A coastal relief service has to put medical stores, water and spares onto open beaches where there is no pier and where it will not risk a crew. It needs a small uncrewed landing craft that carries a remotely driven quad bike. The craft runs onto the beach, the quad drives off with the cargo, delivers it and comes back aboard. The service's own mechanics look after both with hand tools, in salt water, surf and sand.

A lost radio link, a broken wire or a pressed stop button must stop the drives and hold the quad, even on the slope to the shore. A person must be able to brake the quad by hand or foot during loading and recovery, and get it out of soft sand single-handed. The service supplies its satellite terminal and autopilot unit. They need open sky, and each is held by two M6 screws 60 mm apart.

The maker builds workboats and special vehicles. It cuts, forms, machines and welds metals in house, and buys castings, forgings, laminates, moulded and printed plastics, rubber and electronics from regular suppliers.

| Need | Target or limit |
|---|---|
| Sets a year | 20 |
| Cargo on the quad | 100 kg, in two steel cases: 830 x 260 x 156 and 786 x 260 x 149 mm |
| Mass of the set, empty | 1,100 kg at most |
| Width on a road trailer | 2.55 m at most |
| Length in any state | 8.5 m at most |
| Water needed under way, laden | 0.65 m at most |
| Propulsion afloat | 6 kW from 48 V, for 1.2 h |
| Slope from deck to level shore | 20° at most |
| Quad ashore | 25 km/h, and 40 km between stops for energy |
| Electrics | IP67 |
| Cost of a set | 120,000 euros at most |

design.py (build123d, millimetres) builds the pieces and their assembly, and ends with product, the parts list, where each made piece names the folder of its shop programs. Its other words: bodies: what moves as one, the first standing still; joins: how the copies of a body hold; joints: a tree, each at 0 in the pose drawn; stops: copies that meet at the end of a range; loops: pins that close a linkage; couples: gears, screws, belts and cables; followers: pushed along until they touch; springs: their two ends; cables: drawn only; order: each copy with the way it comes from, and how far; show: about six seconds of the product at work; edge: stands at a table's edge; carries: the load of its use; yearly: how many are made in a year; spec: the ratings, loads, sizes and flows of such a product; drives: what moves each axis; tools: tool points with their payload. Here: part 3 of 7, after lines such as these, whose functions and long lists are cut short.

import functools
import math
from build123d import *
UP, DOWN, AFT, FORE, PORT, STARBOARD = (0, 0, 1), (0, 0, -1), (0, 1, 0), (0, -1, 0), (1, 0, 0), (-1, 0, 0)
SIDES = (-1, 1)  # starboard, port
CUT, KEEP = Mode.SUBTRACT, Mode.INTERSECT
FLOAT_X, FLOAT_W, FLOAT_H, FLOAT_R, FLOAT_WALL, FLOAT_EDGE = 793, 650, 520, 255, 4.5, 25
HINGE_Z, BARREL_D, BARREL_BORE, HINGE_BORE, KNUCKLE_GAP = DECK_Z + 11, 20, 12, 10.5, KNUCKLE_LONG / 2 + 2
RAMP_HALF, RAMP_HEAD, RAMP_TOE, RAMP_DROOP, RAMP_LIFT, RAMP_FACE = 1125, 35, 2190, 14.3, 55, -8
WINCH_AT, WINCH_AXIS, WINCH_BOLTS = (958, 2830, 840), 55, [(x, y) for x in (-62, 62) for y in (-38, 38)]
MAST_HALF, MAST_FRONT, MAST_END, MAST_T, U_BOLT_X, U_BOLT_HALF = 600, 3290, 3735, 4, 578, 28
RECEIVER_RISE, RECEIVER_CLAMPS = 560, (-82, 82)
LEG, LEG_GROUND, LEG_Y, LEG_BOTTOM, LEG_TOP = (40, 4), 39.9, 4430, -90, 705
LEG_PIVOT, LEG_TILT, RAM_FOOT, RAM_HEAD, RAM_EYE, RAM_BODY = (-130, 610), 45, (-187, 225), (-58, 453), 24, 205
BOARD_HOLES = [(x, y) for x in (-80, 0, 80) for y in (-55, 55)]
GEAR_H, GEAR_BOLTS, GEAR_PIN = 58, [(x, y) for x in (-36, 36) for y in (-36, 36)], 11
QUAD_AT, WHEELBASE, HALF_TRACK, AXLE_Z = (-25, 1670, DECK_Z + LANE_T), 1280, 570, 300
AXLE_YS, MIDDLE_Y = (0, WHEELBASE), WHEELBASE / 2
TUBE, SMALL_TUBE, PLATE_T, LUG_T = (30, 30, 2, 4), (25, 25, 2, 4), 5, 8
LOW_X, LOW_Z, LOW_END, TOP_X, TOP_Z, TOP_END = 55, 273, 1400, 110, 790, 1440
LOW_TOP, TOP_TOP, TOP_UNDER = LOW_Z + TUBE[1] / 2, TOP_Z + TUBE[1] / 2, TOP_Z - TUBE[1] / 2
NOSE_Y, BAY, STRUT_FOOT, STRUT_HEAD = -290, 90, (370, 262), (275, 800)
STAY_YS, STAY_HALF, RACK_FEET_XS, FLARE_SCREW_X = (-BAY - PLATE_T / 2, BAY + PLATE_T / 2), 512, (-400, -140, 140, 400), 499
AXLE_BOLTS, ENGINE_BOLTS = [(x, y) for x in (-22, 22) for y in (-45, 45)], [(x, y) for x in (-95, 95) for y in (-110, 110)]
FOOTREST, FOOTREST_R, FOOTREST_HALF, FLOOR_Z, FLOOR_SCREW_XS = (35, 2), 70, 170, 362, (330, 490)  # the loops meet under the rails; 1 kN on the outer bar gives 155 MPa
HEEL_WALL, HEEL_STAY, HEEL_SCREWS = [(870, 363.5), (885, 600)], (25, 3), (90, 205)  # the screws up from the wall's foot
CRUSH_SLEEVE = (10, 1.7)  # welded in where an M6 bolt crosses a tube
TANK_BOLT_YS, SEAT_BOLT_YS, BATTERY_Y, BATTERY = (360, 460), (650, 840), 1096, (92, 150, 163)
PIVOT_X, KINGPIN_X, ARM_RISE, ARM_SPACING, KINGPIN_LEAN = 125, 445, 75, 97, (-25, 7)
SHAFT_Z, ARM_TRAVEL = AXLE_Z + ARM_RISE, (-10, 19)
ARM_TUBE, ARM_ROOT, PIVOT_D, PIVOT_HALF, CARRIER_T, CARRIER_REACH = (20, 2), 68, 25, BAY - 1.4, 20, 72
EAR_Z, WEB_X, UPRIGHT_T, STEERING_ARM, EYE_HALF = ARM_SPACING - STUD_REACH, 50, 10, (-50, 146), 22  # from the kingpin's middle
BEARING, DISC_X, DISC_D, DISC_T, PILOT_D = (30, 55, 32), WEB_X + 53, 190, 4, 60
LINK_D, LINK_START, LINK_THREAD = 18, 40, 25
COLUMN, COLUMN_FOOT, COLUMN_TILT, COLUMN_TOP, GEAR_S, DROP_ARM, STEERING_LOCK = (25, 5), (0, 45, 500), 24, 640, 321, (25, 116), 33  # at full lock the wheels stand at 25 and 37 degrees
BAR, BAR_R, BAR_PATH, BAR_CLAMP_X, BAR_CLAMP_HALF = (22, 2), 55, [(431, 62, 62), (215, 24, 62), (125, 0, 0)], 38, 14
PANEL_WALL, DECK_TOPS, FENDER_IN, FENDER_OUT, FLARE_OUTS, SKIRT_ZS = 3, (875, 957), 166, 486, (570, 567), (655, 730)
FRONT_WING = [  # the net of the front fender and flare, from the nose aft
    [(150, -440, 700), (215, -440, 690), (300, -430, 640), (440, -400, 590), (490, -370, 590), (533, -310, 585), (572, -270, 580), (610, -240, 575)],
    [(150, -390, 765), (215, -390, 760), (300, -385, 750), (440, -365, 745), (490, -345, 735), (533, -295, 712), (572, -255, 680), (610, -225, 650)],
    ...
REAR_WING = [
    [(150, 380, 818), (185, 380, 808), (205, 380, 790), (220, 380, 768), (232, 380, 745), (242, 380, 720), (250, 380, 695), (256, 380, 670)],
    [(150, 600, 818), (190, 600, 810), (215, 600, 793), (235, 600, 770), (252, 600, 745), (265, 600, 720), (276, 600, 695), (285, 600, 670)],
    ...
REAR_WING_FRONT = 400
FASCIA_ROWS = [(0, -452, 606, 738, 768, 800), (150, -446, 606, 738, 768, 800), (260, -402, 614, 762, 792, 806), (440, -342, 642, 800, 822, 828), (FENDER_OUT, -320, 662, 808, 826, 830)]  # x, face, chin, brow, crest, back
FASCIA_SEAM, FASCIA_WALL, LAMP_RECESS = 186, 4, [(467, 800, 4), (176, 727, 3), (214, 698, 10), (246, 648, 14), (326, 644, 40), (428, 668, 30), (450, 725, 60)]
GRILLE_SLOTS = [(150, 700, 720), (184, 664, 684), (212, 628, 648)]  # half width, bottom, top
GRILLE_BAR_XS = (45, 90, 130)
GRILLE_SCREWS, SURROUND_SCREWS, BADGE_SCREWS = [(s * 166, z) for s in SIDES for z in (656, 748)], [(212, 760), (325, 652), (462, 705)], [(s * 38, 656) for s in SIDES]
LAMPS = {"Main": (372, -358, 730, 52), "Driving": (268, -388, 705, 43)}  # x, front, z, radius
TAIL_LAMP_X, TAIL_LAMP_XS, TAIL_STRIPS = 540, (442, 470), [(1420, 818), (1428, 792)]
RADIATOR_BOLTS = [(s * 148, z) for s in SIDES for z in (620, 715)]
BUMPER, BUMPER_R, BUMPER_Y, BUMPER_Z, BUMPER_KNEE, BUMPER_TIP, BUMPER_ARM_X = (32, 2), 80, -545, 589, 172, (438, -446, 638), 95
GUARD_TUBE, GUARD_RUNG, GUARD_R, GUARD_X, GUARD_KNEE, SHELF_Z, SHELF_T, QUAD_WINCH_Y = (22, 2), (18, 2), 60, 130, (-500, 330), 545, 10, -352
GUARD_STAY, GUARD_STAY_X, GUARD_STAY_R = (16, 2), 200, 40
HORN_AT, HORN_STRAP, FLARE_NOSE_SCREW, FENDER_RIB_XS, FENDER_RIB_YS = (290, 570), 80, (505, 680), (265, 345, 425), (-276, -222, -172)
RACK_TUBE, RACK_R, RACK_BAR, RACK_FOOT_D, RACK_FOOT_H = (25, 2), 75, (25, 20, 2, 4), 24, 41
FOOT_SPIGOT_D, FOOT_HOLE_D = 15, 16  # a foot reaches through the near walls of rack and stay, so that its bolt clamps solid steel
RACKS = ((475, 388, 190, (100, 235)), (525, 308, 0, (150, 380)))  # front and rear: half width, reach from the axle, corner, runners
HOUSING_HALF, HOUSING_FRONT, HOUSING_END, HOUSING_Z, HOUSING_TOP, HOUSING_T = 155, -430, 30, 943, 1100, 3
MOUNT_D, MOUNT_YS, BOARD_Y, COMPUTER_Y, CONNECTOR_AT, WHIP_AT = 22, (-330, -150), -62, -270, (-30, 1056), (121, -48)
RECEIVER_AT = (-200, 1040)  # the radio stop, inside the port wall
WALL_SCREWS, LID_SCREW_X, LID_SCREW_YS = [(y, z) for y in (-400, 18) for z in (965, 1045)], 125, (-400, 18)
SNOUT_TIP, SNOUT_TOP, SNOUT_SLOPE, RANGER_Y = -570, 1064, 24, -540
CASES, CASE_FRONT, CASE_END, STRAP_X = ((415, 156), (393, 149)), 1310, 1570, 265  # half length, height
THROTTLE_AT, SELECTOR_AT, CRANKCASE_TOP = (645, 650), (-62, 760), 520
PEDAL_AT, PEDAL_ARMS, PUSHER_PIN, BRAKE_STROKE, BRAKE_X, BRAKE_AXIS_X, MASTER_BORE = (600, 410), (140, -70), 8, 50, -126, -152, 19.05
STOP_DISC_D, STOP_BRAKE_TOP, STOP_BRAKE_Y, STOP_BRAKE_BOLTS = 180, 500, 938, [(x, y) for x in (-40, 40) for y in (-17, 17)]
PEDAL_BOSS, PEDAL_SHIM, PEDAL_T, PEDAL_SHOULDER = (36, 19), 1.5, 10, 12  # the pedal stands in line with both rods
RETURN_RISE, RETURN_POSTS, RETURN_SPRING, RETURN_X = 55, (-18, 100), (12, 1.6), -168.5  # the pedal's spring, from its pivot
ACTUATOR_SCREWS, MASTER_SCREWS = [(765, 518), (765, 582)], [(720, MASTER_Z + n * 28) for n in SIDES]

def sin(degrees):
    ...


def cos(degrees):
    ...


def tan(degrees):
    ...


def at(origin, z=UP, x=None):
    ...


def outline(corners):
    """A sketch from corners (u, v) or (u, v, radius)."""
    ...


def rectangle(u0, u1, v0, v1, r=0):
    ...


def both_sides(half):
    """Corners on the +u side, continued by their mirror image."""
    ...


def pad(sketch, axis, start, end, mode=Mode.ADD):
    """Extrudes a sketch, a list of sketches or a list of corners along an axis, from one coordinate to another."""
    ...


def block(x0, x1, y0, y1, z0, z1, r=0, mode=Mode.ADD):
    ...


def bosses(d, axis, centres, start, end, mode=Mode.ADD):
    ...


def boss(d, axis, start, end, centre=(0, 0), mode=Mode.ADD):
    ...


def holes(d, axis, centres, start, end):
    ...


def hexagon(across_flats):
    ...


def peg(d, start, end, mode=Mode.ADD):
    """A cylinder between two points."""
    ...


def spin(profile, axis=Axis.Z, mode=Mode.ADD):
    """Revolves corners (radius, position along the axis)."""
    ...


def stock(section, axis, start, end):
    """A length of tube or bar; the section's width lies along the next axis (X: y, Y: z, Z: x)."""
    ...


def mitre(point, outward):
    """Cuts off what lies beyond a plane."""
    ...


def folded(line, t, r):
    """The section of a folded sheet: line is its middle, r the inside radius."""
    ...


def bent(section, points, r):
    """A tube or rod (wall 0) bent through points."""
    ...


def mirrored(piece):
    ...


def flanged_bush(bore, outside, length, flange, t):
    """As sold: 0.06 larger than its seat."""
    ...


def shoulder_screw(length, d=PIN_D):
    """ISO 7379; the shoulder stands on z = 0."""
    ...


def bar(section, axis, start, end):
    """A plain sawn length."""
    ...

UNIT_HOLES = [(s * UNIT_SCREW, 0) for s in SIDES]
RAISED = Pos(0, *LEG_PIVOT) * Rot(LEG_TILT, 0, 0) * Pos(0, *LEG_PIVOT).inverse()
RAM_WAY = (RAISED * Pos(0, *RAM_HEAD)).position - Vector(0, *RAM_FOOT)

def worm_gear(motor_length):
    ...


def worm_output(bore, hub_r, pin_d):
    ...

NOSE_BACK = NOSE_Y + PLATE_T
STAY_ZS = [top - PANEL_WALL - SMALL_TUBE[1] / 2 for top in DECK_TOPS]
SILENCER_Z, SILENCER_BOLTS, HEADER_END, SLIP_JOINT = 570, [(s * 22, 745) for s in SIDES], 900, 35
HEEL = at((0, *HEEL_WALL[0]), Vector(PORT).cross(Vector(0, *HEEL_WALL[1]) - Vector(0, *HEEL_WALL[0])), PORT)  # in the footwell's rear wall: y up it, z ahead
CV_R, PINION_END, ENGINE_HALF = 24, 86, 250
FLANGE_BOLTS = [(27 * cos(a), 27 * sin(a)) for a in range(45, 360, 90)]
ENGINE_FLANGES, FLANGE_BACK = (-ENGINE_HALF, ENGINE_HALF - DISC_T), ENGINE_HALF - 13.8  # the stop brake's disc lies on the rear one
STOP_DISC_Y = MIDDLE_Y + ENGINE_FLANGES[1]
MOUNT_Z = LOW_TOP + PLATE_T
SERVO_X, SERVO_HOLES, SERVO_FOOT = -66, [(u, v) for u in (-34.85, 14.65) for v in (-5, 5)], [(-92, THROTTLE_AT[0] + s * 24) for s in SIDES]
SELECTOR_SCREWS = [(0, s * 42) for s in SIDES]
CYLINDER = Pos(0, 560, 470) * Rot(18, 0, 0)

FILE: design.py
def make_engine():
    with BuildPart() as engine:
        pad([(430, MOUNT_Z + 40, 30), (470, MOUNT_Z, 10), (810, MOUNT_Z, 10), (850, MOUNT_Z + 40, 30), (850, CRANKCASE_TOP, 30), (470, CRANKCASE_TOP, 40), (430, 470, 30)], "X", -110, 110)
        boss(70, "Y", MIDDLE_Y - ENGINE_HALF + 14, MIDDLE_Y + ENGINE_HALF - 14, (0, SHAFT_Z))
        layers = [(62, 0, 190), (72, 150, 205), *((78, z, z + 5) for z in range(70, 150, 14))]  # barrel, head and fins
        add([Solid.extrude(CYLINDER * Pos(0, 0, low) * outline(rectangle(-r, r, -r + 8, r - 8, 22)), CYLINDER.z_axis.direction * (high - low)) for r, low, high in layers])
        boss(50, "Y", 540, 710, (0, THROTTLE_AT[1]))  # throttle body
        block(-88, 88, 700, 850, 602, 692, r=25)  # airbox
        boss(56, "X", -100, 20, (452, 500))  # starter
        boss(30.2, "Y", MIDDLE_Y - ENGINE_HALF, MIDDLE_Y + ENGINE_HALF, (0, SHAFT_Z), CUT)
        boss(8.2, "X", -30, 20, THROTTLE_AT, CUT)
        boss(14.2, "Z", CRANKCASE_TOP - 40, CRANKCASE_TOP, SELECTOR_AT, CUT)
        holes(10, "Z", [(x, MIDDLE_Y + y) for x, y in ENGINE_BOLTS], MOUNT_Z, MOUNT_Z + 22)
        holes(6, "Z", SERVO_FOOT + [(SELECTOR_AT[0], SELECTOR_AT[1] + y) for _, y in SELECTOR_SCREWS], CRANKCASE_TOP - 14, CRANKCASE_TOP)
    return engine.part


def make_variator_cover():
    with BuildPart() as cover:
        pad([(425, 325, 95), (860, 305, 110), (860, 545, 110), (425, 530, 95)], "X", 110, 180)
        fillet(cover.edges().group_by(Axis.X)[-1], 25)
    return cover.part


def make_exhaust_header():
    with BuildPart() as header:
        bent((38, 1.5), [(72, 505, 640), (165, 505, 640), (150, 690, SILENCER_Z + 6), (0, 835, SILENCER_Z), (0, HEADER_END, SILENCER_Z)], 55)
    return header.part


def make_engine_shaft():
    with BuildPart() as shaft:
        boss(30, "Y", *ENGINE_FLANGES)
        for s, face in zip(SIDES, ENGINE_FLANGES):
            boss(72, "Y", s * FLANGE_BACK, face)
            holes(8, "Y", FLANGE_BOLTS, s * FLANGE_BACK, face)
    return shaft.part


def make_stop_disc():
    with BuildPart() as part:
        boss(STOP_DISC_D, "Z", 0, DISC_T)
        boss(30, "Z", 0, DISC_T, mode=CUT)
        holes(8.4, "Z", FLANGE_BOLTS, 0, DISC_T)
    return part.part


def make_stop_brake():
    with BuildPart() as caliper:
        block(-55, 55, STOP_DISC_Y - 24, STOP_BRAKE_Y + 30, SHAFT_Z + 57, STOP_BRAKE_TOP, r=12)
        block(-55, 55, STOP_DISC_Y - 0.4, STOP_DISC_Y + DISC_T + 0.4, SHAFT_Z, SHAFT_Z + STOP_DISC_D / 2 + 6, mode=CUT)
        holes(8, "Z", [(x, STOP_BRAKE_Y + y) for x, y in STOP_BRAKE_BOLTS], STOP_BRAKE_TOP - 20, STOP_BRAKE_TOP)
    return caliper.part


def make_silencer():
    """Its slit socket is clamped over the header; the can lies behind the batteries"""
    with BuildPart() as silencer:
        mouth, y, top = HEADER_END - SLIP_JOINT, WHEELBASE + BAY + PLATE_T, SILENCER_BOLTS[0][1] + 14
        spin([(19.1, mouth), (20.6, mouth), (20.6, HEADER_END + 3), (19, HEADER_END + 9), (19, 1200), (55, 1230), (55, 1550), (19, 1570), (19, 1600), (17.5, 1600),
              (17.5, HEADER_END + 8), (19.1, HEADER_END + 2)], Axis((0, 0, SILENCER_Z), AFT))
        block(-1.5, 1.5, mouth, mouth + 20, SILENCER_Z - 25, SILENCER_Z + 25, mode=CUT)
        pad(rectangle(-36, 36, SILENCER_Z + 30, top, 6), "Y", y, y + 4)
        holes(9, "Y", SILENCER_BOLTS, y, y + 4)
    return silencer.part


def make_exhaust_clamp():
    with BuildPart() as clamp:
        stock((44.2, 1.5), "Y", 0, 20)
        pad(rectangle(-16, 16, -34, -21, 5), "Y", 0, 20)
        boss(6, "X", -24, 24, (10, -28))
        pad([(10 + u, v - 28) for u, v in hexagon(10)], "X", 20, 25)
    return clamp.part


def make_radiator():
    with BuildPart() as radiator:
        pad(rectangle(-135, 135, 557, 772, 8), "Y", NOSE_BACK, NOSE_BACK + 40)
        pad([outline(rectangle(-118, 118, z, z + 5)) for z in range(570, 750, 12)], "Y", NOSE_BACK, NOSE_BACK + 4, CUT)
        pad([outline(rectangle(s * 130, s * 158, z - 11, z + 11, 4)) for s in SIDES for z in {z for _, z in RADIATOR_BOLTS}], "Y", NOSE_BACK, NOSE_BACK + 14)
        spin([(0, 40), (104, 40), (104, 75), (98, 75), (98, 55), (42, 55), (42, 115), (0, 115)], Axis((0, NOSE_BACK, 664), AFT))  # fan
        holes(6, "Y", RADIATOR_BOLTS, NOSE_BACK, NOSE_BACK + 14)
    return radiator.part


FILLER_Y, COVER_SCREWS = 440, [(s * 70, 500) for s in SIDES]


def make_fuel_tank():
    with BuildPart() as tank:
        block(-135, 135, 335, 540, TOP_TOP, 930, r=25)
        fillet(tank.edges().group_by(Axis.Z)[-1], 22)
        block(-65, 65, 345, 530, 730, TOP_TOP, r=20)
        spin([(0, 930), (28, 930), (28, 975), (36, 975), (36, 1002, 8), (0, 1002)], Axis((0, FILLER_Y, 0), UP))
        holes(6, "Z", [(s * TOP_X, y) for s in SIDES for y in TANK_BOLT_YS], TOP_TOP, TOP_TOP + 18)
        holes(6, "Z", COVER_SCREWS, 916, 930)
    return tank.part


# ---------------------------------------------------------------- quad: throttle, selector and brake
def make_throttle_drum():
    with BuildPart() as drum:
        spin([(0, 19.8), (4, 19.8), (4, -27), (22, -27), (22, -30), (18, -32), (22, -34), (22, -38), (0, -38)], Axis.X)
        pad(rectangle(-5, 5, -5, 5), "X", -47, -38)
    return drum.part


def make_servo_coupling():
    """A slot takes the servo's horn, a square the throttle's shaft."""
    with BuildPart() as coupling:
        boss(34, "X", SERVO_X + 11, -38.2)
        pad(rectangle(-5.1, 5.1, -5.1, 5.1), "X", SERVO_X, -38.2, CUT)
        pad(rectangle(-4.6, 4.6, -20, 20), "X", SERVO_X, SERVO_X + 16.2, CUT)
    return coupling.part


def make_servo_horn():
    with BuildPart() as horn:
        block(-11, 11, -4.5, 4.5, 11, 16, r=2)
        boss(5.5, "Z", 16, 18)  # its screw
        boss(5.9, "Z", 11, 14.8, mode=CUT)  # 25 teeth
    return horn.part


def make_servo_case():
    with BuildPart() as case:
        block(-30.3, 10.1, -10, 10, -26.7, 10, r=1.5)
        block(-37.35, 17.15, -9.5, 9.5, 0, 2.5)
        holes(3.2, "Z", SERVO_HOLES, 0, 2.5)
        boss(6, "Z", 2, 10, mode=CUT)
    return case.part


def make_servo_spline():
    with BuildPart() as spline:
        boss(5.9, "Z", 2.1, 14.8)
    return spline.part


def make_servo_bracket():
    with BuildPart() as bracket:
        y, z = THROTTLE_AT
        pad([(y - 34, CRANKCASE_TOP), (y + 34, CRANKCASE_TOP), (y + 18, z + 24, 5), (y - 18, z + 24, 5)], "X", SERVO_X - 9, SERVO_X)
        block(-104, SERVO_X, y - 34, y + 34, CRANKCASE_TOP, CRANKCASE_TOP + 8)
        pad([(-104, CRANKCASE_TOP), (SERVO_X, CRANKCASE_TOP), (SERVO_X, z - 45), (SERVO_X - 9, z - 45), (-104, CRANKCASE_TOP + 8)], "Y", y - 3, y + 3)
        pad(rectangle(y - 10.3, y + 10.3, z - 30.6, z + 10.4), "X", SERVO_X - 9, SERVO_X, CUT)
        holes(2.2, "X", [(y + v, z + u) for u, v in SERVO_HOLES], SERVO_X - 9, SERVO_X)
        holes(6.6, "Z", SERVO_FOOT, CRANKCASE_TOP, CRANKCASE_TOP + 8)
    return bracket.part


def make_selector_motor():
    with BuildPart() as motor:
        block(-26, 26, -30, 30, 0, 40, r=10)
        block(-12, 12, -52, 52, 0, 8, r=10)
        boss(36, "X", -48, 20, (14, 22))
        holes(6.6, "Z", SELECTOR_SCREWS, 0, 8)
        boss(14.2, "Z", 0, 25, mode=CUT)
    return motor.part


def make_selector_output():
    with BuildPart() as output:
        boss(14, "Z", 0, 24.9)
        block(-4, 4, -4, 4, -12, 0)
    return output.part


def make_selector_shaft():
    with BuildPart() as shaft:
        boss(14, "Z", -39.9, -0.1)
        block(-4.03, 4.03, -4.03, 4.03, -13, 0, mode=CUT)
    return shaft.part


RETURN_ANCHOR = (PEDAL_AT[0] + RETURN_POSTS[1], PEDAL_AT[1] + RETURN_RISE)
PEDAL_IN = -PEDAL_BOSS[1] - PEDAL_SHIM - 0.25
PEDAL_OUT = PEDAL_IN - PEDAL_T


def make_brake_plate():
    with BuildPart() as plate:
        pad([(570, LOW_TOP), (780, LOW_TOP), (780, 440, 20), (800, 500, 10), (800, 597, 10), (725, 597, 10), (570, 420, 15)], "X", BRAKE_X, BRAKE_X + 6)
        holes(6, "X", [*ACTUATOR_SCREWS, *MASTER_SCREWS, RETURN_ANCHOR], BRAKE_X, BRAKE_X + 6)
    return plate.part


def make_pedal_boss():
    return bar((PEDAL_BOSS[0], (PEDAL_BOSS[0] - 10) / 2), "Z", 0, PEDAL_BOSS[1])


def make_pedal_shim():
    return bar((18, 2.95), "Z", 0, PEDAL_SHIM)


def make_brake_pedal():
    with BuildPart() as pedal:
        up, down = PEDAL_ARMS
        back = -PUSHER_PIN / 2 - 0.05
        pad([(-22, up + 20, 8), (-34, 24, 10), (-125, 52, 4), (-125, 30, 4), (-30, -16, 10), (-24, down - 14, 8), (back, down - 14, 4), (back, -30, 6), (17, -14, 14), (17, 14, 14), (back, 30, 6), (back, up + 20, 4)], "X", PEDAL_OUT, PEDAL_IN)
        boss(12.2, "X", PEDAL_OUT, PEDAL_IN, mode=CUT)
        holes(6, "X", [(RETURN_POSTS[0], RETURN_RISE)], PEDAL_OUT, PEDAL_IN)
    return pedal.part


def make_return_spring():
    return bar(RETURN_SPRING, "Z", 0, RETURN_POSTS[1] - RETURN_POSTS[0] - 6)


def make_pedal_tread():
    with BuildPart() as tread:
        pad([(PEDAL_OUT, -122), (PEDAL_OUT, -85), (-160, -85, 8), (-160, -122, 8)], "Z", 30, 30 + PEDAL_T)
        holes(12, "Z", [(x, -103.5) for x in (-140, -115, -90)], 30, 30 + PEDAL_T)
    return tread.part


def make_pedal_screw():
    return shoulder_screw(PEDAL_SHOULDER)


def pusher_case(d, start, end, bore, screws, z):
    """A cylinder along y on a foot against the brake plate."""
    boss(d, "Y", start, end, (BRAKE_AXIS_X, z))
    pad(rectangle(screws[0][0] - 14, screws[0][0] + 14, screws[0][1] - 9, screws[1][1] + 9, 6), "X", BRAKE_X - 12, BRAKE_X)
    boss(bore + 0.1, "Y", start, end - 8, (BRAKE_AXIS_X, z), CUT)
    holes(6.6, "X", screws, BRAKE_X - 12, BRAKE_X)


def pusher_rod(d, length):
    with BuildPart() as rod:
        spin([(0, 0), (PUSHER_PIN / 2 - 0.5, 0), (d / 2, 8), (d / 2, length), (0, length)], Axis.Y)
        boss(PUSHER_PIN, "X", -4.5, 4.5)  # rounded nose
    return rod.part


def make_actuator_case():
    with BuildPart() as case:
        z = PEDAL_AT[1] + PEDAL_ARMS[0]
        boss(40, "Y", 715, 825, (BRAKE_AXIS_X - 36, z))  # motor
        pad(rectangle(BRAKE_AXIS_X - 56, BRAKE_AXIS_X + 20, z - 22, z + 22, 18), "Y", 820, 845)
        pusher_case(40, 660, 825, 16, ACTUATOR_SCREWS, z)
    return case.part


def make_actuator_rod():
    return pusher_rod(16, 200)


def make_master_cylinder():
    with BuildPart() as cylinder:
        z = PEDAL_AT[1] + PEDAL_ARMS[1]
        boss(34, "Z", z, z + 70, (BRAKE_AXIS_X - 6, 760))  # reservoir
        pusher_case(32, 650, 780, MASTER_BORE, MASTER_SCREWS, z)
    return cylinder.part


def make_master_piston():
    return pusher_rod(MASTER_BORE, 130)


# ---------------------------------------------------------------- quad: steering, z up the column
STEERING = Pos(COLUMN_FOOT) * Rot(-COLUMN_TILT, 0, 0)
DROP_TOP, DROP_HUB, BAR_S = LUG_T + 0.3, 40, COLUMN_TOP + 6 + BAR[0] / 2
COLUMN_PIN_D = 8  # shoulder screws ISO 7379 in reamed holes carry the torque without play
COLUMN_PINS = ((DROP_TOP + DROP_HUB / 2, DROP_HUB / 2, 40), (GEAR_S + GEAR_H + GEAR_PIN, 26, 50))  # place, half the hub, shoulder
BAR_CLAMPS, DISPLAY_Y = [(s * BAR_CLAMP_X, n * BAR_CLAMP_HALF) for s in SIDES for n in SIDES], -62


def rod_ends(axle, s):
    """The inner and outer ball of a tie rod or toe link."""
    outer = Vector(s * (KINGPIN_X + STEERING_ARM[0]), AXLE_YS[axle] + STEERING_ARM[1], AXLE_Z + EAR_Z + EYE_HALF)
    inner = outer + (s * (PIVOT_X - KINGPIN_X), 0, ARM_RISE) if axle else (STEERING * Pos(s * DROP_ARM[0], DROP_ARM[1], DROP_TOP + EYE_HALF)).position
    return inner, outer


def make_column_foot():
    with BuildPart() as plate:
        block(-LOW_X - TUBE[0] / 2, LOW_X + TUBE[0] / 2, -30, 68, -8, -2, r=4)
        boss(28, "Z", -8, -2, mode=CUT)
    return plate.part


def make_column_bush():
    return flanged_bush(COLUMN[0], 28, 12, 35, 2)


def make_column_plate():
    with BuildPart() as plate:
        block(TUBE[0] / 2 - TOP_X, TOP_X - TUBE[0] / 2, -52, 52, GEAR_S - 6, GEAR_S, r=4)
        boss(34, "Z", GEAR_S - 6, GEAR_S, mode=CUT)
        holes(9, "Z", GEAR_BOLTS, GEAR_S - 6, GEAR_S)
    return plate.part


def make_steering_gear():
    return worm_gear(130)


def make_steering_output():
    return worm_output(COLUMN[0] + 0.1, 28, COLUMN_PIN_D)


def make_steering_column():
    with BuildPart() as column:
        stock(COLUMN, "Z", -14, COLUMN_TOP)
        holes(COLUMN_PIN_D, "X", [(0, s) for s, *_ in COLUMN_PINS], -COLUMN[0], COLUMN[0])
    return column.part


def make_drop_arm():
    with BuildPart() as arm:
        pad(both_sides([(26, -26, 10), (26, 80, 30), (DROP_ARM[0] + 17, 110, 15), (DROP_ARM[0] + 17, DROP_ARM[1] + 16, 14)]), "Z", DROP_TOP - LUG_T, DROP_TOP)
        boss(COLUMN[0] + 0.5, "Z", 0, DROP_TOP, mode=CUT)
        holes(10.2, "Z", [(s * DROP_ARM[0], DROP_ARM[1]) for s in SIDES], 0, DROP_TOP)
    return arm.part


def make_drop_arm_hub():
    with BuildPart() as hub:
        stock((DROP_HUB, DROP_HUB, 0), "Z", DROP_TOP, DROP_TOP + DROP_HUB)
        boss(COLUMN[0] + 0.1, "Z", DROP_TOP, DROP_TOP + DROP_HUB, mode=CUT)
        holes(COLUMN_PIN_D, "X", [(0, COLUMN_PINS[0][0])], -DROP_HUB, DROP_HUB)
    return hub.part


def make_drop_arm_bolt():
    return shoulder_screw(COLUMN_PINS[0][2], COLUMN_PIN_D)


def make_column_bolt():
    return shoulder_screw(COLUMN_PINS[1][2], COLUMN_PIN_D)


def link_end(axle):
    inner, outer = rod_ends(axle, 1)
    return (outer - inner).length - LINK_START


def link(axle):
    with BuildPart() as rod:
        end = link_end(axle)
        boss(LINK_D, "X", LINK_START, end)
        for d, deep in ((12, LINK_THREAD), (10.2, LINK_THREAD + 7)):  # thread and core hole
            boss(d, "X", LINK_START, LINK_START + deep, mode=CUT)
            boss(d, "X", end - deep, end, mode=CUT)
    return rod.part


def make_tie_rod():
    return link(0)


def make_toe_link():
    return link(1)


def make_rod_end_eye():
    with BuildPart() as eye:
        boss(34, "Z", -5, 5)
        spin([(0, 14), (4.5, 14), (7, 26), (7, 33), (6, 33), (6, 62), (0, 62)], Axis.X)
        pad(hexagon(18), "X", 33, 40)  # jam nut
        Sphere(12.55, mode=CUT)
    return eye.part


def make_rod_end_ball():
    with BuildPart() as ball:
        half = [(8.5, EYE_HALF), (8.5, EYE_HALF - 3), (6.3, 14)]
        spin([(0, EYE_HALF), *half, *((r, -z) for r, z in reversed(half)), (0, -EYE_HALF)])
        Sphere(12.5)
        boss(10.05, "Z", -EYE_HALF, EYE_HALF, mode=CUT)
    return ball.part


def make_handlebar_plate():
    with BuildPart() as plate:
        block(-55, 55, DISPLAY_Y - 14, 28, COLUMN_TOP, COLUMN_TOP + 6, r=10)
        holes(6.6, "Z", BAR_CLAMPS + [(x, DISPLAY_Y) for x, _ in UNIT_HOLES], COLUMN_TOP, COLUMN_TOP + 6)
    return plate.part


def make_handlebar():
    with BuildPart() as handlebar:
        bent(BAR, both_sides(BAR_PATH), BAR_R)
    return handlebar.part


def make_handlebar_clamp():
    with BuildPart() as clamp:
        bent((6, 0), both_sides([(BAR_CLAMP_HALF, 0, -27), (BAR_CLAMP_HALF, 0, BAR_CLAMP_HALF)]), BAR_CLAMP_HALF)
    return clamp.part


def make_grip():
    """z runs inward from the end of the bar."""
    with BuildPart() as grip:
        spin([(0, -4), (18, -4, 3), (18, 6), (15, 9), (16, 60), (15, 112), (22, 115), (22, 120), (BAR[0] / 2, 120), (BAR[0] / 2, 0), (0, 0)])
    return grip.part


def make_port_lever():
    """Switch housing, hand brake cylinder and lever; x runs outward along the bar, from its end."""
    with BuildPart() as control:
        pad(rectangle(-24, 24, -22, 26, 12), "X", -190, -122)
        block(-195, -140, -70, -20, -8, 42, r=8)
        pad([(-150, -70), (-150, -52), (-110, -62, 30), (-5, -74, 5), (-5, -86, 5), (-110, -74, 30)], "Z", -6, 6)
        boss(BAR[0] + 0.2, "X", -195, -120, mode=CUT)
        boss(6, "Y", 0, 24, (-156, 0), CUT)
    return control.part


def make_starboard_lever():
    return mirrored(make_port_lever())


def make_display():
    with BuildPart() as display:
        loft([Pos(0, 0, z) * outline(rectangle(-x, x, -y, y, 18)) for x, y, z in ((70, 38, 0), (78, 40, 22), (55, 30, 44))], ruled=True)
        holes(6, "Z", UNIT_HOLES, 0, 14)
    return display.part


# ---------------------------------------------------------------- quad: bodywork
STAY_PLACES = [[y + dy for dy in STAY_YS] for y in AXLE_YS]


@functools.cache
def wing(axle):
    """The inside face of a fender and its flare."""
    net = [[Vector(p) for p in row] for row in (FRONT_WING, REAR_WING)[axle]]
    between = [[a + (b - a) * f for a, b in zip(p, q)] for p, q in zip(net, net[1:]) for f in (0.25, 0.75)]
    knots = [0, 0, *range(len(net[0]) - 1), len(net[0]) - 2, len(net[0]) - 2]
    return Shell.make_loft([Wire(Edge.make_bspline(row, knots, 2)) for row in (net[0], *(between[1:] if axle else between[1:-1]), net[-1])]).face()


def under_wing(axle):
    return Solid.extrude(wing(axle), (0, 0, -500))


def wing_box(axle, flare):
    """The corners between which a fender or flare is trimmed."""
    front = (NOSE_Y + 1, REAR_WING_FRONT)[axle] if not flare else -500
    return (FENDER_OUT + 1 if flare else FENDER_IN, front, SKIRT_ZS[axle]), (FLARE_OUTS[axle] if flare else FENDER_OUT, 1700, DECK_TOPS[axle])


def over_wing(axle, t):
    face = wing(axle)
    return Solid.thicken(face, math.copysign(t, face.normal_at(0.5, 0.5).Z))


def box_between(low, high):
    return Solid.make_box(*(Vector(high) - Vector(low)), Plane(low))


def on_front_wing(start, way):
    """The foremost spot where a line meets its inside face, with z out of it."""
    point, normal = min(wing(0).find_intersection_points(Axis(start, way)), key=lambda hit: hit[0].Y)
    return at(point, normal * math.copysign(1, normal.Z))


FLARE_NOSE = on_front_wing((FLARE_NOSE_SCREW[0], 0, FLARE_NOSE_SCREW[1]), FORE)


def fender_ribs(inset):
    """Three ribs run down the front fender's slope."""
    ribs, top, (toe_y, knee_y, root_y) = [], DECK_TOPS[0] - 1, FENDER_RIB_YS
    for x in FENDER_RIB_XS:
        toe = on_front_wing((x, toe_y, 0), UP).position.Z + 2
        half = [(13, knee_y, top), (13, root_y, top), (9, toe_y, toe), (38, toe_y, toe - 26), (38, root_y, top - 36)]
        rib = ConvexPolyhedron([(x + s * w, y, z) for w, y, z in half for s in SIDES], mode=Mode.PRIVATE).solid()
        ribs.append(rib.offset_3d([], -inset, kind=Kind.INTERSECTION) if inset else rib)
    return ribs


@functools.cache
def wing_panel(axle, flare):
    low, high = wing_box(axle, flare)
    with BuildPart() as panel:
        add(over_wing(axle, PANEL_WALL) & box_between(low, high))
        add(under_wing(axle) & box_between((*low[:2], high[2] - PANEL_WALL), high))  # the flat under the rack
        if flare and not axle:
            peg(5.2, *((FLARE_NOSE * Pos(0, 0, z)).position for z in (-2, PANEL_WALL + 2)), CUT)
        elif not axle:
            add([rib - under_wing(0) for rib in fender_ribs(0)])
            add(fender_ribs(PANEL_WALL), mode=CUT)
        holes(5.2 if flare else FOOT_HOLE_D, "Z", [(FLARE_SCREW_X if flare else RACK_FEET_XS[-1], y) for y in STAY_PLACES[axle]], high[2] - 10, high[2])
    return panel.part


def make_port_front_fender():
    return wing_panel(0, False)


def make_starboard_front_fender():
    return mirrored(wing_panel(0, False))


def make_port_front_flare():
    return wing_panel(0, True)


def make_starboard_front_flare():
    return mirrored(wing_panel(0, True))


def make_port_rear_fender():
    return wing_panel(1, False)


def make_starboard_rear_fender():
    return mirrored(wing_panel(1, False))


def make_port_rear_flare():
    return wing_panel(1, True)


def make_starboard_rear_flare():
    return mirrored(wing_panel(1, True))


def make_port_reflector():
    with BuildPart() as reflector:
        add((over_wing(0, PANEL_WALL + 6) & box_between((500, -100, 818), (600, -10, 838))) - over_wing(0, PANEL_WALL))
    return reflector.part


def make_starboard_reflector():
    return mirrored(make_port_reflector())


def centre_cover(axle, line, radius, nose_half=None):
    with BuildPart() as cover:
        pad(folded(line, PANEL_WALL, radius), "X", 1 - FENDER_IN, FENDER_IN - 1)
        slope = (Vector(0, *line[1]) - Vector(0, *line[0])).normalized()
        for s in SIDES if nose_half else ():
            mitre((s * nose_half, *line[0]), Vector(s, 0, 0) - slope * tan(12.5))
        holes(FOOT_HOLE_D, "Z", [(x, y) for x in RACK_FEET_XS[1:3] for y in STAY_PLACES[axle]], DECK_TOPS[axle] - 10, DECK_TOPS[axle])
    return cover.part


def make_bonnet():
    z = DECK_TOPS[0] - PANEL_WALL / 2
    return centre_cover(0, [(-412, 773), (-225, z), (145, z)], 200, nose_half=134)


def make_tail_cover():
    z = DECK_TOPS[1] - PANEL_WALL / 2
    return centre_cover(1, [(1168, z), (1495, z), (1535, 740)], 100)


FOOTWELL_X, FOOTWELL_HALF = 410, 180


def make_footwell():
    with BuildPart() as well:
        z = FLOOR_Z + PANEL_WALL / 2
        pad(folded([(385, SKIRT_ZS[0] - 3), (420, z), *HEEL_WALL, (945, SKIRT_ZS[1] - 4)], PANEL_WALL, 25), "X", -FOOTWELL_HALF, FOOTWELL_HALF)
        holes(5.2, "Z", [(x - FOOTWELL_X, MIDDLE_Y + s * FOOTREST_HALF) for x in FLOOR_SCREW_XS for s in SIDES], FLOOR_Z, FLOOR_Z + PANEL_WALL)
        pad([outline(rectangle(s * 20, s * 140, y - 8, y + 8, 7.9)) for s in SIDES for y in range(520, 770, 48)], "Z", FLOOR_Z, FLOOR_Z + PANEL_WALL, CUT)  # drains
        for spot in (HEEL * Pos(x - FOOTWELL_X, y) for x in FLOOR_SCREW_XS for y in HEEL_SCREWS):
            peg(6.6, *((spot * Pos(0, 0, n * PANEL_WALL)).position for n in SIDES), CUT)
    return well.part


COVER_Y = SEAT_BOLT_YS[0]


def make_side_cover():
    with BuildPart() as cover:
        z = TOP_UNDER - PANEL_WALL / 2
        pad(folded([(TOP_X - 12, z), (160, z), (224, 700), (224, 490)], PANEL_WALL, 15), "Y", -220, 220)
        holes(6.6, "Z", [(TOP_X, y - COVER_Y) for y in (TANK_BOLT_YS[1], *SEAT_BOLT_YS)], z - 5, TOP_UNDER)
        pad([outline(rectangle(-150, 150, v, v + 12, 5.9)) for v in (560, 590, 620)], "X", 220, 230, CUT)  # vents
    return cover.part


def hump(y, half_width, low, high, r):
    return Pos(0, y, 0) * Plane.XZ.location * outline(both_sides([(half_width, low), (half_width - 6, high - r * 0.9, r), (half_width * 0.45, high, 1.6 * r)]))


def make_tank_cover():
    with BuildPart() as cover:
        rows = ((215, 150, 925), (300, 163, 985), (440, 163, 988), (560, 158, 945))
        loft([hump(y, half, TOP_TOP + 1, top, 50) for y, half, top in rows])
        loft([hump(y + dy, half - 3, TOP_TOP - 2, top - 3.5, 47) for (y, half, top), dy in zip(rows, (-1, 0, 0, -3))], mode=CUT)
        bosses(22, "Z", COVER_SCREWS, 930, 971)
        holes(14, "Z", COVER_SCREWS, 938, 1000)
        holes(6.6, "Z", COVER_SCREWS, 930, 938)
        boss(76, "Z", 940, 1010, (0, FILLER_Y), CUT)
        block(-20, 20, 180, 290, 850, 1010, r=19, mode=CUT)  # column
    return cover.part


def make_seat():
    with BuildPart() as seat:
        loft([hump(y, half, TOP_TOP, top, r) for y, half, top, r in ((565, 135, 935, 55), (700, 150, 915, 50), (900, 162, 925, 45), (1060, 164, 948, 40), (1165, 160, 952, 40))])
        block(-150, 150, BATTERY_Y - 85, 1165, TOP_TOP, TOP_TOP + 25, mode=CUT)
        holes(6, "Z", [(s * TOP_X, y) for s in SIDES for y in SEAT_BOLT_YS], TOP_TOP, TOP_TOP + 18)
    return seat.part


def fascia_skin(inset, back):
    def section(x, face, chin, brow, crest, rear):
        corners = [(back, chin + inset), (face + 10 + inset, chin + inset, 12 - inset), (face + inset, chin + 26, 30), (face + 4 + inset, brow, 15), (face + (NOSE_Y - face) * 0.4 + inset, crest - inset, 15), (back, rear - inset)]
        return Pos(min(x, FENDER_OUT - inset), 0, 0) * Plane.YZ.location * outline(corners)
    return Solid.make_loft([section(*row).outer_wire() for row in FASCIA_ROWS], ruled=True)


def lamp_recess(grow):
    """The pocket for a pair of lamps; its floor sweeps back with the nose."""
    with BuildPart() as pocket:
        pad(Face(outline(LAMP_RECESS).outer_wire().offset_2d(grow)) if grow else outline(LAMP_RECESS), "Y", -500, NOSE_Y - 3)
        mitre((260, -380 + grow, 0), (-0.32, 0.95, 0))
    return pocket.part

@functools.cache
def half_fascia():
    with BuildPart() as room:
        add(fascia_skin(FASCIA_WALL, NOSE_Y + 1))
        add(lamp_recess(FASCIA_WALL), mode=CUT)
        holes(13, "Y", [p for p in GRILLE_SCREWS + SURROUND_SCREWS if p[0] > 0], -500, NOSE_Y + 1)
        pad(rectangle(0, 60, 620, 672), "Y", -500, -432, CUT)
    with BuildPart() as half:
        add(fascia_skin(0, NOSE_Y))
        ConvexPolyhedron([(134, -424, 745), (190, -416, 745), (137, -414, 778), (172, -410, 772), (FENDER_IN + 1, NOSE_Y, 790), (FENDER_IN + 1, NOSE_Y, 846), (215, NOSE_Y, 840), (250, NOSE_Y, 802)])  # ridge beside the bonnet
        add(room.part, mode=CUT)
        add(lamp_recess(0), mode=CUT)
        pad([outline([(-1, low), (x, low, 3), (x - 14, high, 3), (-1, high)]) for x, low, high in GRILLE_SLOTS], "Y", -500, -395, CUT)
        pad(rectangle(0, 60, 618, 674), "Y", -453, -440)  # seat of the badge plate
        pad(rectangle(0, 5, 670, 726), "Y", -447, -438)
        pad([outline(rectangle(x - 2, x + 2, 624, 724)) for x in GRILLE_BAR_XS], "Y", -444.5, -432)
        add(under_wing(0) & box_between((FENDER_OUT - 2, -360, FLARE_NOSE_SCREW[1] - 12), (FLARE_NOSE_SCREW[0] + 12, NOSE_Y - 4, FLARE_NOSE_SCREW[1] + 12)))  # lug for the flare
        peg(4, *((FLARE_NOSE * Pos(0, 0, z)).position for z in (1, -16)), CUT)
        for x, front, z, r in LAMPS.values():
            boss(2 * r - 6, "Y", -500, NOSE_Y, (x, z), CUT)
            boss(2 * r + 1, "Y", -500, front + 24, (x, z), CUT)
        holes(4, "Y", [p for p in GRILLE_SCREWS + SURROUND_SCREWS if p[0] > 0], NOSE_Y - 16, NOSE_Y)
        holes(4, "Y", BADGE_SCREWS[1:], -453, -436)
    return half.part


def make_grille():
    with BuildPart() as grille:
        add(half_fascia())
        mitre((FASCIA_SEAM, 0, 0), PORT)
        mirror(about=Plane.YZ)
    return grille.part


def make_port_lamp_surround():
    with BuildPart() as surround:
        add(half_fascia())
        mitre((FASCIA_SEAM + 0.6, 0, 0), STARBOARD)
    return surround.part


def make_starboard_lamp_surround():
    return mirrored(make_port_lamp_surround())


def make_badge_plate():
    with BuildPart() as plate:
        pad(rectangle(-59, 59, 618, 674, 4), "Y", -455, -453)
        holes(5.2, "Y", BADGE_SCREWS, -455, -453)
    return plate.part


def lamp(kind):
    """z runs forward from the nose plate."""
    _, front, _, r = LAMPS[kind]
    with BuildPart() as body:
        d = NOSE_Y - front
        spin([(0, -17), (4, -17), (4, 0), (r - 22, 0), (r - 5, d - 23), (r, d - 23), (r, d, 3), (r - 7, d, 2), (r - 10, d - 9), (0.68 * r, d - 9), (0.68 * r, d - 4), (0.6 * r, d - 4), (0.6 * r, d - 14), (0, d - 14)])
    return body.part


def lens(kind):
    _, front, _, r = LAMPS[kind]
    with BuildPart() as part:
        d = NOSE_Y - front
        spin([(0, d - 14), (0.6 * r, d - 14), (0.6 * r, d - 6), (0.3 * r, d + 2, 0.7 * r), (0, d + 2)])
    return part.part


def make_main_lamp():
    return lamp("Main")


def make_main_lens():
    return lens("Main")


def make_driving_lamp():
    return lamp("Driving")


def make_driving_lens():
    return lens("Driving")


def make_led_strip():
    with BuildPart() as strip:
        block(-52, 52, -4, 4, 0, 3, r=3)
        bosses(7, "Z", [(x, 0) for x in range(-45, 46, 18)], 3, 7)
    return strip.part


def make_port_tail_lamp():
    with BuildPart() as pod:
        y = STAY_PLACES[1][1]
        back = y + SMALL_TUBE[0] / 2
        pad([(y - 22, 880, 8), (y - 10, 790, 25), (y + 50, 748, 25), (y + 118, 760, 25), (y + 118, 850, 15), (y + 85, 880, 15)], "X", 430, TAIL_LAMP_X)
        fillet(pod.edges().group_by(Axis.X)[-1], 7)
        block(TAIL_LAMP_XS[0] - 10, TAIL_LAMP_XS[1] + 10, back, back + 22, 860, STAY_ZS[1] + 9, r=3)
        holes(6, "Y", [(x, STAY_ZS[1]) for x in TAIL_LAMP_XS], back, back + 18)
        holes(5, "X", TAIL_STRIPS, 430, TAIL_LAMP_X)  # for the leads
    return pod.part


def make_starboard_tail_lamp():
    return mirrored(make_port_tail_lamp())


def make_tail_lens():
    with BuildPart() as part:
        pad([(-45, -14, 6), (50, -14, 6), (35, 14, 6), (-45, 14, 6)], "X", -2, 2)
    return part.part


# ---------------------------------------------------------------- quad: bumper and racks
BUMPER_PATH = both_sides([BUMPER_TIP, (BUMPER_KNEE, BUMPER_Y, BUMPER_Z)])
GUARD_PATH = [Vector(0, BUMPER_Y, BUMPER_Z), Vector(0, *GUARD_KNEE), Vector(0, NOSE_Y, GUARD_KNEE[1])]
GUARD_STAY_TOP = Vector(BUMPER_KNEE, BUMPER_Y, BUMPER_Z) + (Vector(BUMPER_TIP) - (BUMPER_KNEE, BUMPER_Y, BUMPER_Z)) * ((GUARD_STAY_X - BUMPER_KNEE) / (BUMPER_TIP[0] - BUMPER_KNEE))
GUARD_STAY_FOOT = GUARD_PATH[0] + (GUARD_PATH[1] - GUARD_PATH[0]) * 0.42 + (GUARD_X, 0, 0)
GUARD_STAY_PATH = [GUARD_STAY_TOP - (0, 0, 8), GUARD_STAY_TOP - (0, 0, 80), GUARD_STAY_FOOT + (3, 0, 1)]
RACK_ZS = [top + RACK_FOOT_H + RACK_BAR[1] / 2 for top in DECK_TOPS]
RACK_BAR_Y, RUNNER = STAY_YS[1], (RACK_BAR[1], RACK_BAR[0], *RACK_BAR[2:])


def make_bumper():
    with BuildPart() as bumper:
        bent(BUMPER, BUMPER_PATH, BUMPER_R)
    return bumper.part


def make_bumper_plug():
    with BuildPart() as plug:
        r = BUMPER[0] / 2 - BUMPER[1] + 0.04
        spin([(0, -12), (r - 1, -12), (r, -10), (r, 0), (BUMPER[0] / 2, 0), (BUMPER[0] / 2, 5, 4), (0, 5)])
    return plug.part


def make_bumper_arm():
    with BuildPart() as arm:
        stock(RACK_TUBE, "Y", 4, NOSE_Y - BUMPER_Y)
        boss(BUMPER[0], "X", -20, 20, mode=CUT)
    return arm.part


def make_winch_guard():
    with BuildPart() as guard:
        bent(GUARD_TUBE, GUARD_PATH, GUARD_R)
        boss(BUMPER[0], "X", -20, 20, (BUMPER_Y, BUMPER_Z), CUT)
    return guard.part


def make_guard_rung():
    with BuildPart() as rung:
        stock(GUARD_RUNG, "X", 2 - GUARD_X, GUARD_X - 2)
        holes(GUARD_TUBE[0], "Z", [(s * GUARD_X, 0) for s in SIDES], -20, 20)
    return rung.part


def make_port_guard_stay():
    with BuildPart() as stay:
        bent(GUARD_STAY, GUARD_STAY_PATH, GUARD_STAY_R)
        for d, middle, way in ((BUMPER[0], GUARD_STAY_TOP, Vector(BUMPER_TIP) - GUARD_STAY_TOP), (GUARD_TUBE[0], GUARD_STAY_FOOT, GUARD_PATH[1] - GUARD_PATH[0])):
            peg(d, *(middle + way.normalized() * 20 * n for n in SIDES), CUT)
    return stay.part


def make_starboard_guard_stay():
    return mirrored(make_port_guard_stay())


def make_horn():
    """z runs forward from the nose plate's back, x up its strap."""
    with BuildPart() as horn:
        block(-10, HORN_STRAP + 10, -9, 9, -2, 0, r=6)
        spin([(0, 0), (20, 0), (24, 12), (39, 14), (39, 22, 3), (31, 22), (29, 29, 3), (8, 29), (8, 33, 2), (0, 33)])
        holes(6.6, "Z", [(HORN_STRAP, 0)], -2, 0)
    return horn.part


def make_winch_hook():
    with BuildPart() as hook:
        bent((13, 0), [(0, 0, 0), (0, 0, -24), (27, 0, -44), (17, 0, -78), (-20, 0, -78), (-26, 0, -46)], 15)
        pad(rectangle(-17, 17, -24, 14, 10), "Y", -8, 24)
    return hook.part


# A rack's y runs from its axle toward the end of the quad.
def rack_path(axle):
    half, reach, corner, _ = RACKS[axle]
    return both_sides([(half, RACK_BAR[0] / 2 - RACK_BAR_Y, 0), *([(half, reach - corner, 0)] if corner else []), (half - corner, reach, 0)])


def rack_hoop(axle):
    with BuildPart() as hoop:
        bent(RACK_TUBE, rack_path(axle), RACK_R)
    return hoop.part


def rack_bar(axle, coped):
    half = RACKS[axle][0]
    with BuildPart() as part:
        end = half - 3 if coped else half + RACK_TUBE[0] / 2
        stock(RACK_BAR, "X", -end, end)
        holes(9, "Z", [(x, 0) for x in RACK_FEET_XS], 0, RACK_BAR[1])
        holes(FOOT_HOLE_D, "Z", [(x, 0) for x in RACK_FEET_XS], -RACK_BAR[1], 0)
        if coped:
            holes(RACK_TUBE[0], "Y", [(s * half, 0) for s in SIDES], -20, 20)
    return part.part


def rack_runner(axle):
    reach = RACKS[axle][1]
    with BuildPart() as runner:
        stock(RUNNER, "Y", RACK_BAR_Y + RACK_BAR[0] / 2, reach - 3)
        boss(RACK_TUBE[0], "X", -20, 20, (reach, 0), CUT)
        if not axle:
            holes(CRUSH_SLEEVE[0], "Z", [(0, -y) for y in MOUNT_YS], -20, 20)
    return runner.part


def make_front_rack_hoop():
    return rack_hoop(0)


def make_rear_rack_hoop():
    return rack_hoop(1)


def make_front_rack_end():
    return rack_bar(0, False)


def make_rear_rack_end():
    return rack_bar(1, False)


def make_front_rack_bar():
    return rack_bar(0, True)


def make_rear_rack_bar():
    return rack_bar(1, True)


def make_front_runner():
    return rack_runner(0)


def make_rear_runner():
    return rack_runner(1)


def make_runner_sleeve():
    return bar(CRUSH_SLEEVE, "Z", -RACK_BAR[1] / 2, RACK_BAR[1] / 2)


def make_rack_rung():
    return bar(ARM_TUBE, "Y", RACK_BAR[0] / 2 - RACK_BAR_Y, RACK_BAR_Y - RACK_BAR[0] / 2)


def make_rack_foot():
    with BuildPart() as foot:
        low, high = SMALL_TUBE[2] - SMALL_TUBE[1] - PANEL_WALL, RACK_FOOT_H + RACK_BAR[1] - RACK_BAR[2]
        boss(FOOT_SPIGOT_D, "Z", low, high)
        boss(RACK_FOOT_D, "Z", 0, RACK_FOOT_H)
        boss(9, "Z", low, high, mode=CUT)
    return foot.part


def cargo_case(level):
    half, height = CASES[level]
    with BuildPart() as case:
        block(-half, half, CASE_FRONT, CASE_END, 0, height, r=8)
        for s in SIDES:
            for y, way in ((CASE_FRONT, 1), (CASE_END, -1)):
                pad(rectangle(s * 4, s * (half - 14), 12, height - 14, 6), "Y", y, y + 5 * way, CUT)
            pad(rectangle(CASE_FRONT + 16, CASE_END - 16, 12, height - 14, 6), "X", s * (half - 5), s * half, CUT)
            y = (CASE_FRONT + CASE_END) / 2
            bent((9, 0), [(s * (half - 8), y - 55, height - 50), (s * (half + 14), y - 55, height - 75), (s * (half + 14), y + 55, height - 75), (s * (half - 8), y + 55, height - 50)], 12)  # handle
        block(-half, half, STAY_PLACES[1][1] - 12, STAY_PLACES[1][1] + 12, 0, 7, mode=CUT)  # stacking groove
        pad(rectangle(22 - half, 100 - half, 25, height - 22, 6), "Y", CASE_FRONT - 10, CASE_FRONT + 5)  # latch
        if level:
            pad([outline(rectangle(45 - half, 80 - half, z, z + 9, 3)) for z in (45, 75, 105)], "Y", CASE_FRONT - 10, CASE_FRONT - 4, CUT)
        else:
            pad(rectangle(48 - half, 120 - half, 42, 120, 8), "Y", CASE_FRONT - 14, CASE_FRONT + 5)  # hasp
            boss(14, "Y", CASE_FRONT - 20, CASE_FRONT - 14, (84 - half, 81))
    return case.part


def make_lower_case():
    return cargo_case(0)


def make_upper_case():
    return cargo_case(1)


def make_cargo_strap():
    with BuildPart() as strap:
        top, low, back = RACK_BAR[1] / 2 + CASES[0][1] + CASES[1][1], -RACK_TUBE[0] / 2, WHEELBASE + RACKS[1][1] + RACK_TUBE[0] / 2
        way = [(CASE_FRONT, top), (CASE_END, top), (back, 0), (back, low), (STAY_PLACES[1][1] + 10, -RACK_BAR[1] / 2), (STAY_PLACES[1][1] - 14, -RACK_BAR[1] / 2), (CASE_FRONT, RACK_BAR[1] / 2)]
        pad(Face(outline(way).outer_wire().offset_2d(1.5)), "X", -12.5, 12.5)
        pad(way, "X", -12.5, 12.5, CUT)
        pad(rectangle(CASE_END - 150, CASE_END - 60, top + 1, top + 16, 5), "X", -17, 17)  # ratchet
    return strap.part


# ---------------------------------------------------------------- quad: sensor housing
HOUSING_FLOOR, HOUSING_IN = HOUSING_Z + HOUSING_T, HOUSING_HALF - HOUSING_T - 0.2
HOUSING_MOUNTS = [(s * RACKS[0][3][0], y) for s in SIDES for y in MOUNT_YS]
LID_HOLES, STOP_AT = [(s * LID_SCREW_X, y) for s in SIDES for y in LID_SCREW_YS], (70, 1045)
RECOVERY_AT = [(10, STOP_AT[1]), (-50, STOP_AT[1])]  # hold-to-run switches for steering and winch
SNOUT_FACE = at((0, HOUSING_FRONT, SNOUT_TOP), (0, -sin(SNOUT_SLOPE), cos(SNOUT_SLOPE)), PORT)
SNOUT_CHIN, CAMERA_AT = 965, (0, -52)


def make_housing_mount():
    return bar((MOUNT_D, (MOUNT_D - 6.6) / 2), "Z", 0, HOUSING_Z - RACK_ZS[0] - RACK_BAR[1] / 2)


def make_housing_tray():
    with BuildPart() as tray:
        x, z = HOUSING_HALF - HOUSING_T / 2, HOUSING_Z + HOUSING_T / 2
        pad(folded([(-x, HOUSING_TOP), (-x, z), (x, z), (x, HOUSING_TOP)], HOUSING_T, 4), "Y", HOUSING_FRONT, HOUSING_END)
        holes(6.6, "Z", HOUSING_MOUNTS + [(x, COMPUTER_Y) for x, _ in UNIT_HOLES], HOUSING_Z, HOUSING_FLOOR)
        holes(4.2, "Z", [(x, BOARD_Y + y) for x, y in BOARD_HOLES], HOUSING_Z, HOUSING_FLOOR)
        holes(5.2, "X", WALL_SCREWS, -HOUSING_HALF, HOUSING_HALF)
        holes(6.6, "X", [(CONNECTOR_AT[0] + y, CONNECTOR_AT[1]) for y, _ in UNIT_HOLES], -HOUSING_HALF, 0)
        holes(32, "X", [CONNECTOR_AT], -HOUSING_HALF, 0)
        holes(6.6, "X", [(RECEIVER_AT[0] + y, RECEIVER_AT[1] + s * U_BOLT_HALF) for y in RECEIVER_CLAMPS for s in SIDES], 0, HOUSING_HALF)
    return tray.part


def housing_plug(front, back):
    """The frame of an end wall, which the tray and the lid are screwed to."""
    pad(both_sides([(HOUSING_IN, HOUSING_FLOOR, 5), (HOUSING_IN, HOUSING_TOP)]), "Y", front, back)


def plug_holes(y):
    for s in SIDES:
        holes(4, "X", [p for p in WALL_SCREWS if p[0] == y], s * (HOUSING_IN - 13), s * HOUSING_IN)
    holes(4, "Z", [p for p in LID_HOLES if p[1] == y], HOUSING_TOP - 18, HOUSING_TOP)


def plug_room(front, back):
    pad(both_sides([(HOUSING_IN - 14, HOUSING_FLOOR + 4, 8), (HOUSING_IN - 14, HOUSING_TOP - 20, 6), (LID_SCREW_X - 10, HOUSING_TOP - 20, 4), (LID_SCREW_X - 20, HOUSING_TOP - 4, 4)]), "Y", front, back, CUT)


def make_housing_back():
    with BuildPart() as wall:
        housing_plug(HOUSING_END - 22, HOUSING_END)
        plug_room(HOUSING_END - 22, HOUSING_END - 4)
        plug_holes(LID_SCREW_YS[1])
        holes(22.3, "Y", [STOP_AT, *RECOVERY_AT], HOUSING_END - 4, HOUSING_END)
    return wall.part


def snout_hull(inset, mode):
    def roof(y):
        return SNOUT_TOP - (HOUSING_FRONT - y) * tan(SNOUT_SLOPE) - inset / cos(SNOUT_SLOPE)
    back, tip, side = HOUSING_FRONT + 1.5 * inset, SNOUT_TIP + inset, HOUSING_HALF - 5 * inset
    half = [(side, back, roof(back)), (side, back, SNOUT_CHIN + inset), (side - 15, -470, 975 + inset), (62 - inset, tip, roof(tip)), (62 - inset, tip, SNOUT_CHIN + inset), (70 - inset, -500, SNOUT_CHIN + inset)]
    ConvexPolyhedron([(s * x, y, z) for x, y, z in half for s in SIDES], mode=mode)


def make_snout():
    with BuildPart() as snout:
        snout_hull(0, Mode.ADD)
        block(-58, 58, SNOUT_TIP + 2, RANGER_Y + 16, SNOUT_CHIN - 3, SNOUT_CHIN + 2)
        extrude([SNOUT_FACE * Pos(0, 0, -1) * outline([(s * x, y) for x, y in ((144, -12), (122, -12), (44, -146), (62, -146))]) for s in SIDES], amount=4, dir=SNOUT_FACE.z_axis.direction)  # ribs
        housing_plug(HOUSING_FRONT, HOUSING_FRONT + 42)
        plug_room(HOUSING_FRONT + 4, HOUSING_FRONT + 42)
        snout_hull(4, CUT)
        bosses(16, "Z", [(x, RANGER_Y) for x, _ in UNIT_HOLES], SNOUT_CHIN, SNOUT_CHIN + 5)
        plug_holes(LID_SCREW_YS[0])
        holes(6.6, "Z", [(x, RANGER_Y) for x, _ in UNIT_HOLES], SNOUT_CHIN - 3, SNOUT_CHIN + 5)
        holes(10, "Z", [(0, RANGER_Y)], SNOUT_CHIN - 3, SNOUT_CHIN + 8)
        peg(8.5, (SNOUT_FACE * Pos(*CAMERA_AT, 1)).position, (SNOUT_FACE * Pos(*CAMERA_AT, -6)).position, CUT)
    return snout.part


def make_camera_shield():
    with BuildPart() as shield:
        pad(both_sides([(34, -18, 5), (40, -105, 5), (18, -148, 5)]), "Z", 0, 3)
        boss(8.5, "Z", 0, 3, CAMERA_AT, CUT)
    return shield.part


def make_nose_camera():
    with BuildPart() as camera:
        pad([(-28, 0), (24, 0), (24, 22, 6), (-20, 42, 6), (-34, 14, 4)], "X", -22, 22)
        fillet(camera.edges().filter_by(lambda e: abs(e.center().X) > 21 and e.center().Z > 0.1), 3)
        boss(8, "Z", -19, 0)
        peg(22, (0, -22, 25), (0, -32, 29.5))
    return camera.part


def make_range_sensor():
    with BuildPart() as sensor:
        pad(rectangle(-57, 57, -45, 0, 6), "Y", -75, 16)
        pad(rectangle(-47, 47, -35, -10, 5), "Y", -75, -71, CUT)
        holes(6, "Z", UNIT_HOLES, -14, 0)
    return sensor.part


def make_range_window():
    with BuildPart() as window:
        pad(rectangle(-47, 47, -35, -10, 5), "Y", -73, -71)
    return window.part


def make_housing_lid():
    with BuildPart() as lid:
        block(-HOUSING_HALF, HOUSING_HALF, HOUSING_FRONT, HOUSING_END, 0, HOUSING_T, r=3)
        holes(5.2, "Z", LID_HOLES, 0, HOUSING_T)
        holes(8.5, "Z", [(s * WHIP_AT[0], WHIP_AT[1]) for s in SIDES], 0, HOUSING_T)
    return lid.part


def make_visor():
    with BuildPart() as visor:
        top = HOUSING_TOP + HOUSING_T
        block(-HOUSING_HALF - 8, HOUSING_HALF + 8, HOUSING_FRONT - 12, -375, SNOUT_TOP + 2, top + 5, r=4)
        block(-HOUSING_HALF - 0.3, HOUSING_HALF + 0.3, HOUSING_FRONT - 0.3, -370, SNOUT_TOP, top, mode=CUT)
        holes(5.2, "Z", LID_HOLES[::2], top, top + 5)
    return visor.part


def make_whip_aerial():
    with BuildPart() as aerial:
        spin([(0, -15), (4, -15), (4, 0), (9, 0), (9, 8), (6, 12), (5, 48), (2, 54), (2, 274), (0, 274)])
    return aerial.part


def make_loom_connector():
    """z runs out from the housing's wall."""
    with BuildPart() as connector:
        block(-42, 42, -26, 26, 0, 16, r=6)
        loft([Pos(0, 0, z) * outline(rectangle(-x, x, -y, y, 8)) for x, y, z in ((36, 25, 16), (36, 25, 60), (24, 20, 84))], ruled=True)
        pad(hexagon(34), "Z", 84, 96)
        spin([(0, 96), (16, 96), (16, 110, 6), (0, 110)])
        boss(24, "Z", 0, 110, mode=CUT)
        holes(6, "Z", UNIT_HOLES, 0, 14)
    return connector.part


def make_computer():
    with BuildPart() as computer:
        block(-80, 80, -70, 70, 0, 50, r=5)
        pad([outline(rectangle(x - 2, x + 2, -70, 70)) for x in range(-72, 73, 12)], "Z", 50, 68)
        holes(6, "Z", UNIT_HOLES, 0, 14)
    return computer.part


# ---------------------------------------------------------------- where each copy sits
RAMP = Pos(0, 0, HINGE_Z) * Rot(RAMP_DROOP, 0, 0)
WINCH = Pos(WINCH_AT)
OUTBOARDS = [Pos(s * FLOAT_X, LEG_Y, 0) for s in SIDES]
TILTED = [p * RAISED for p in OUTBOARDS]
RAMS = [p * at((0, *RAM_FOOT), RAM_WAY, PORT) for p in OUTBOARDS]
RAM_PINS = [pin for p, q in zip(OUTBOARDS, TILTED) for pin in (p * at((0, *RAM_FOOT), PORT, AFT), q * at((0, *RAM_HEAD), PORT, DOWN))]
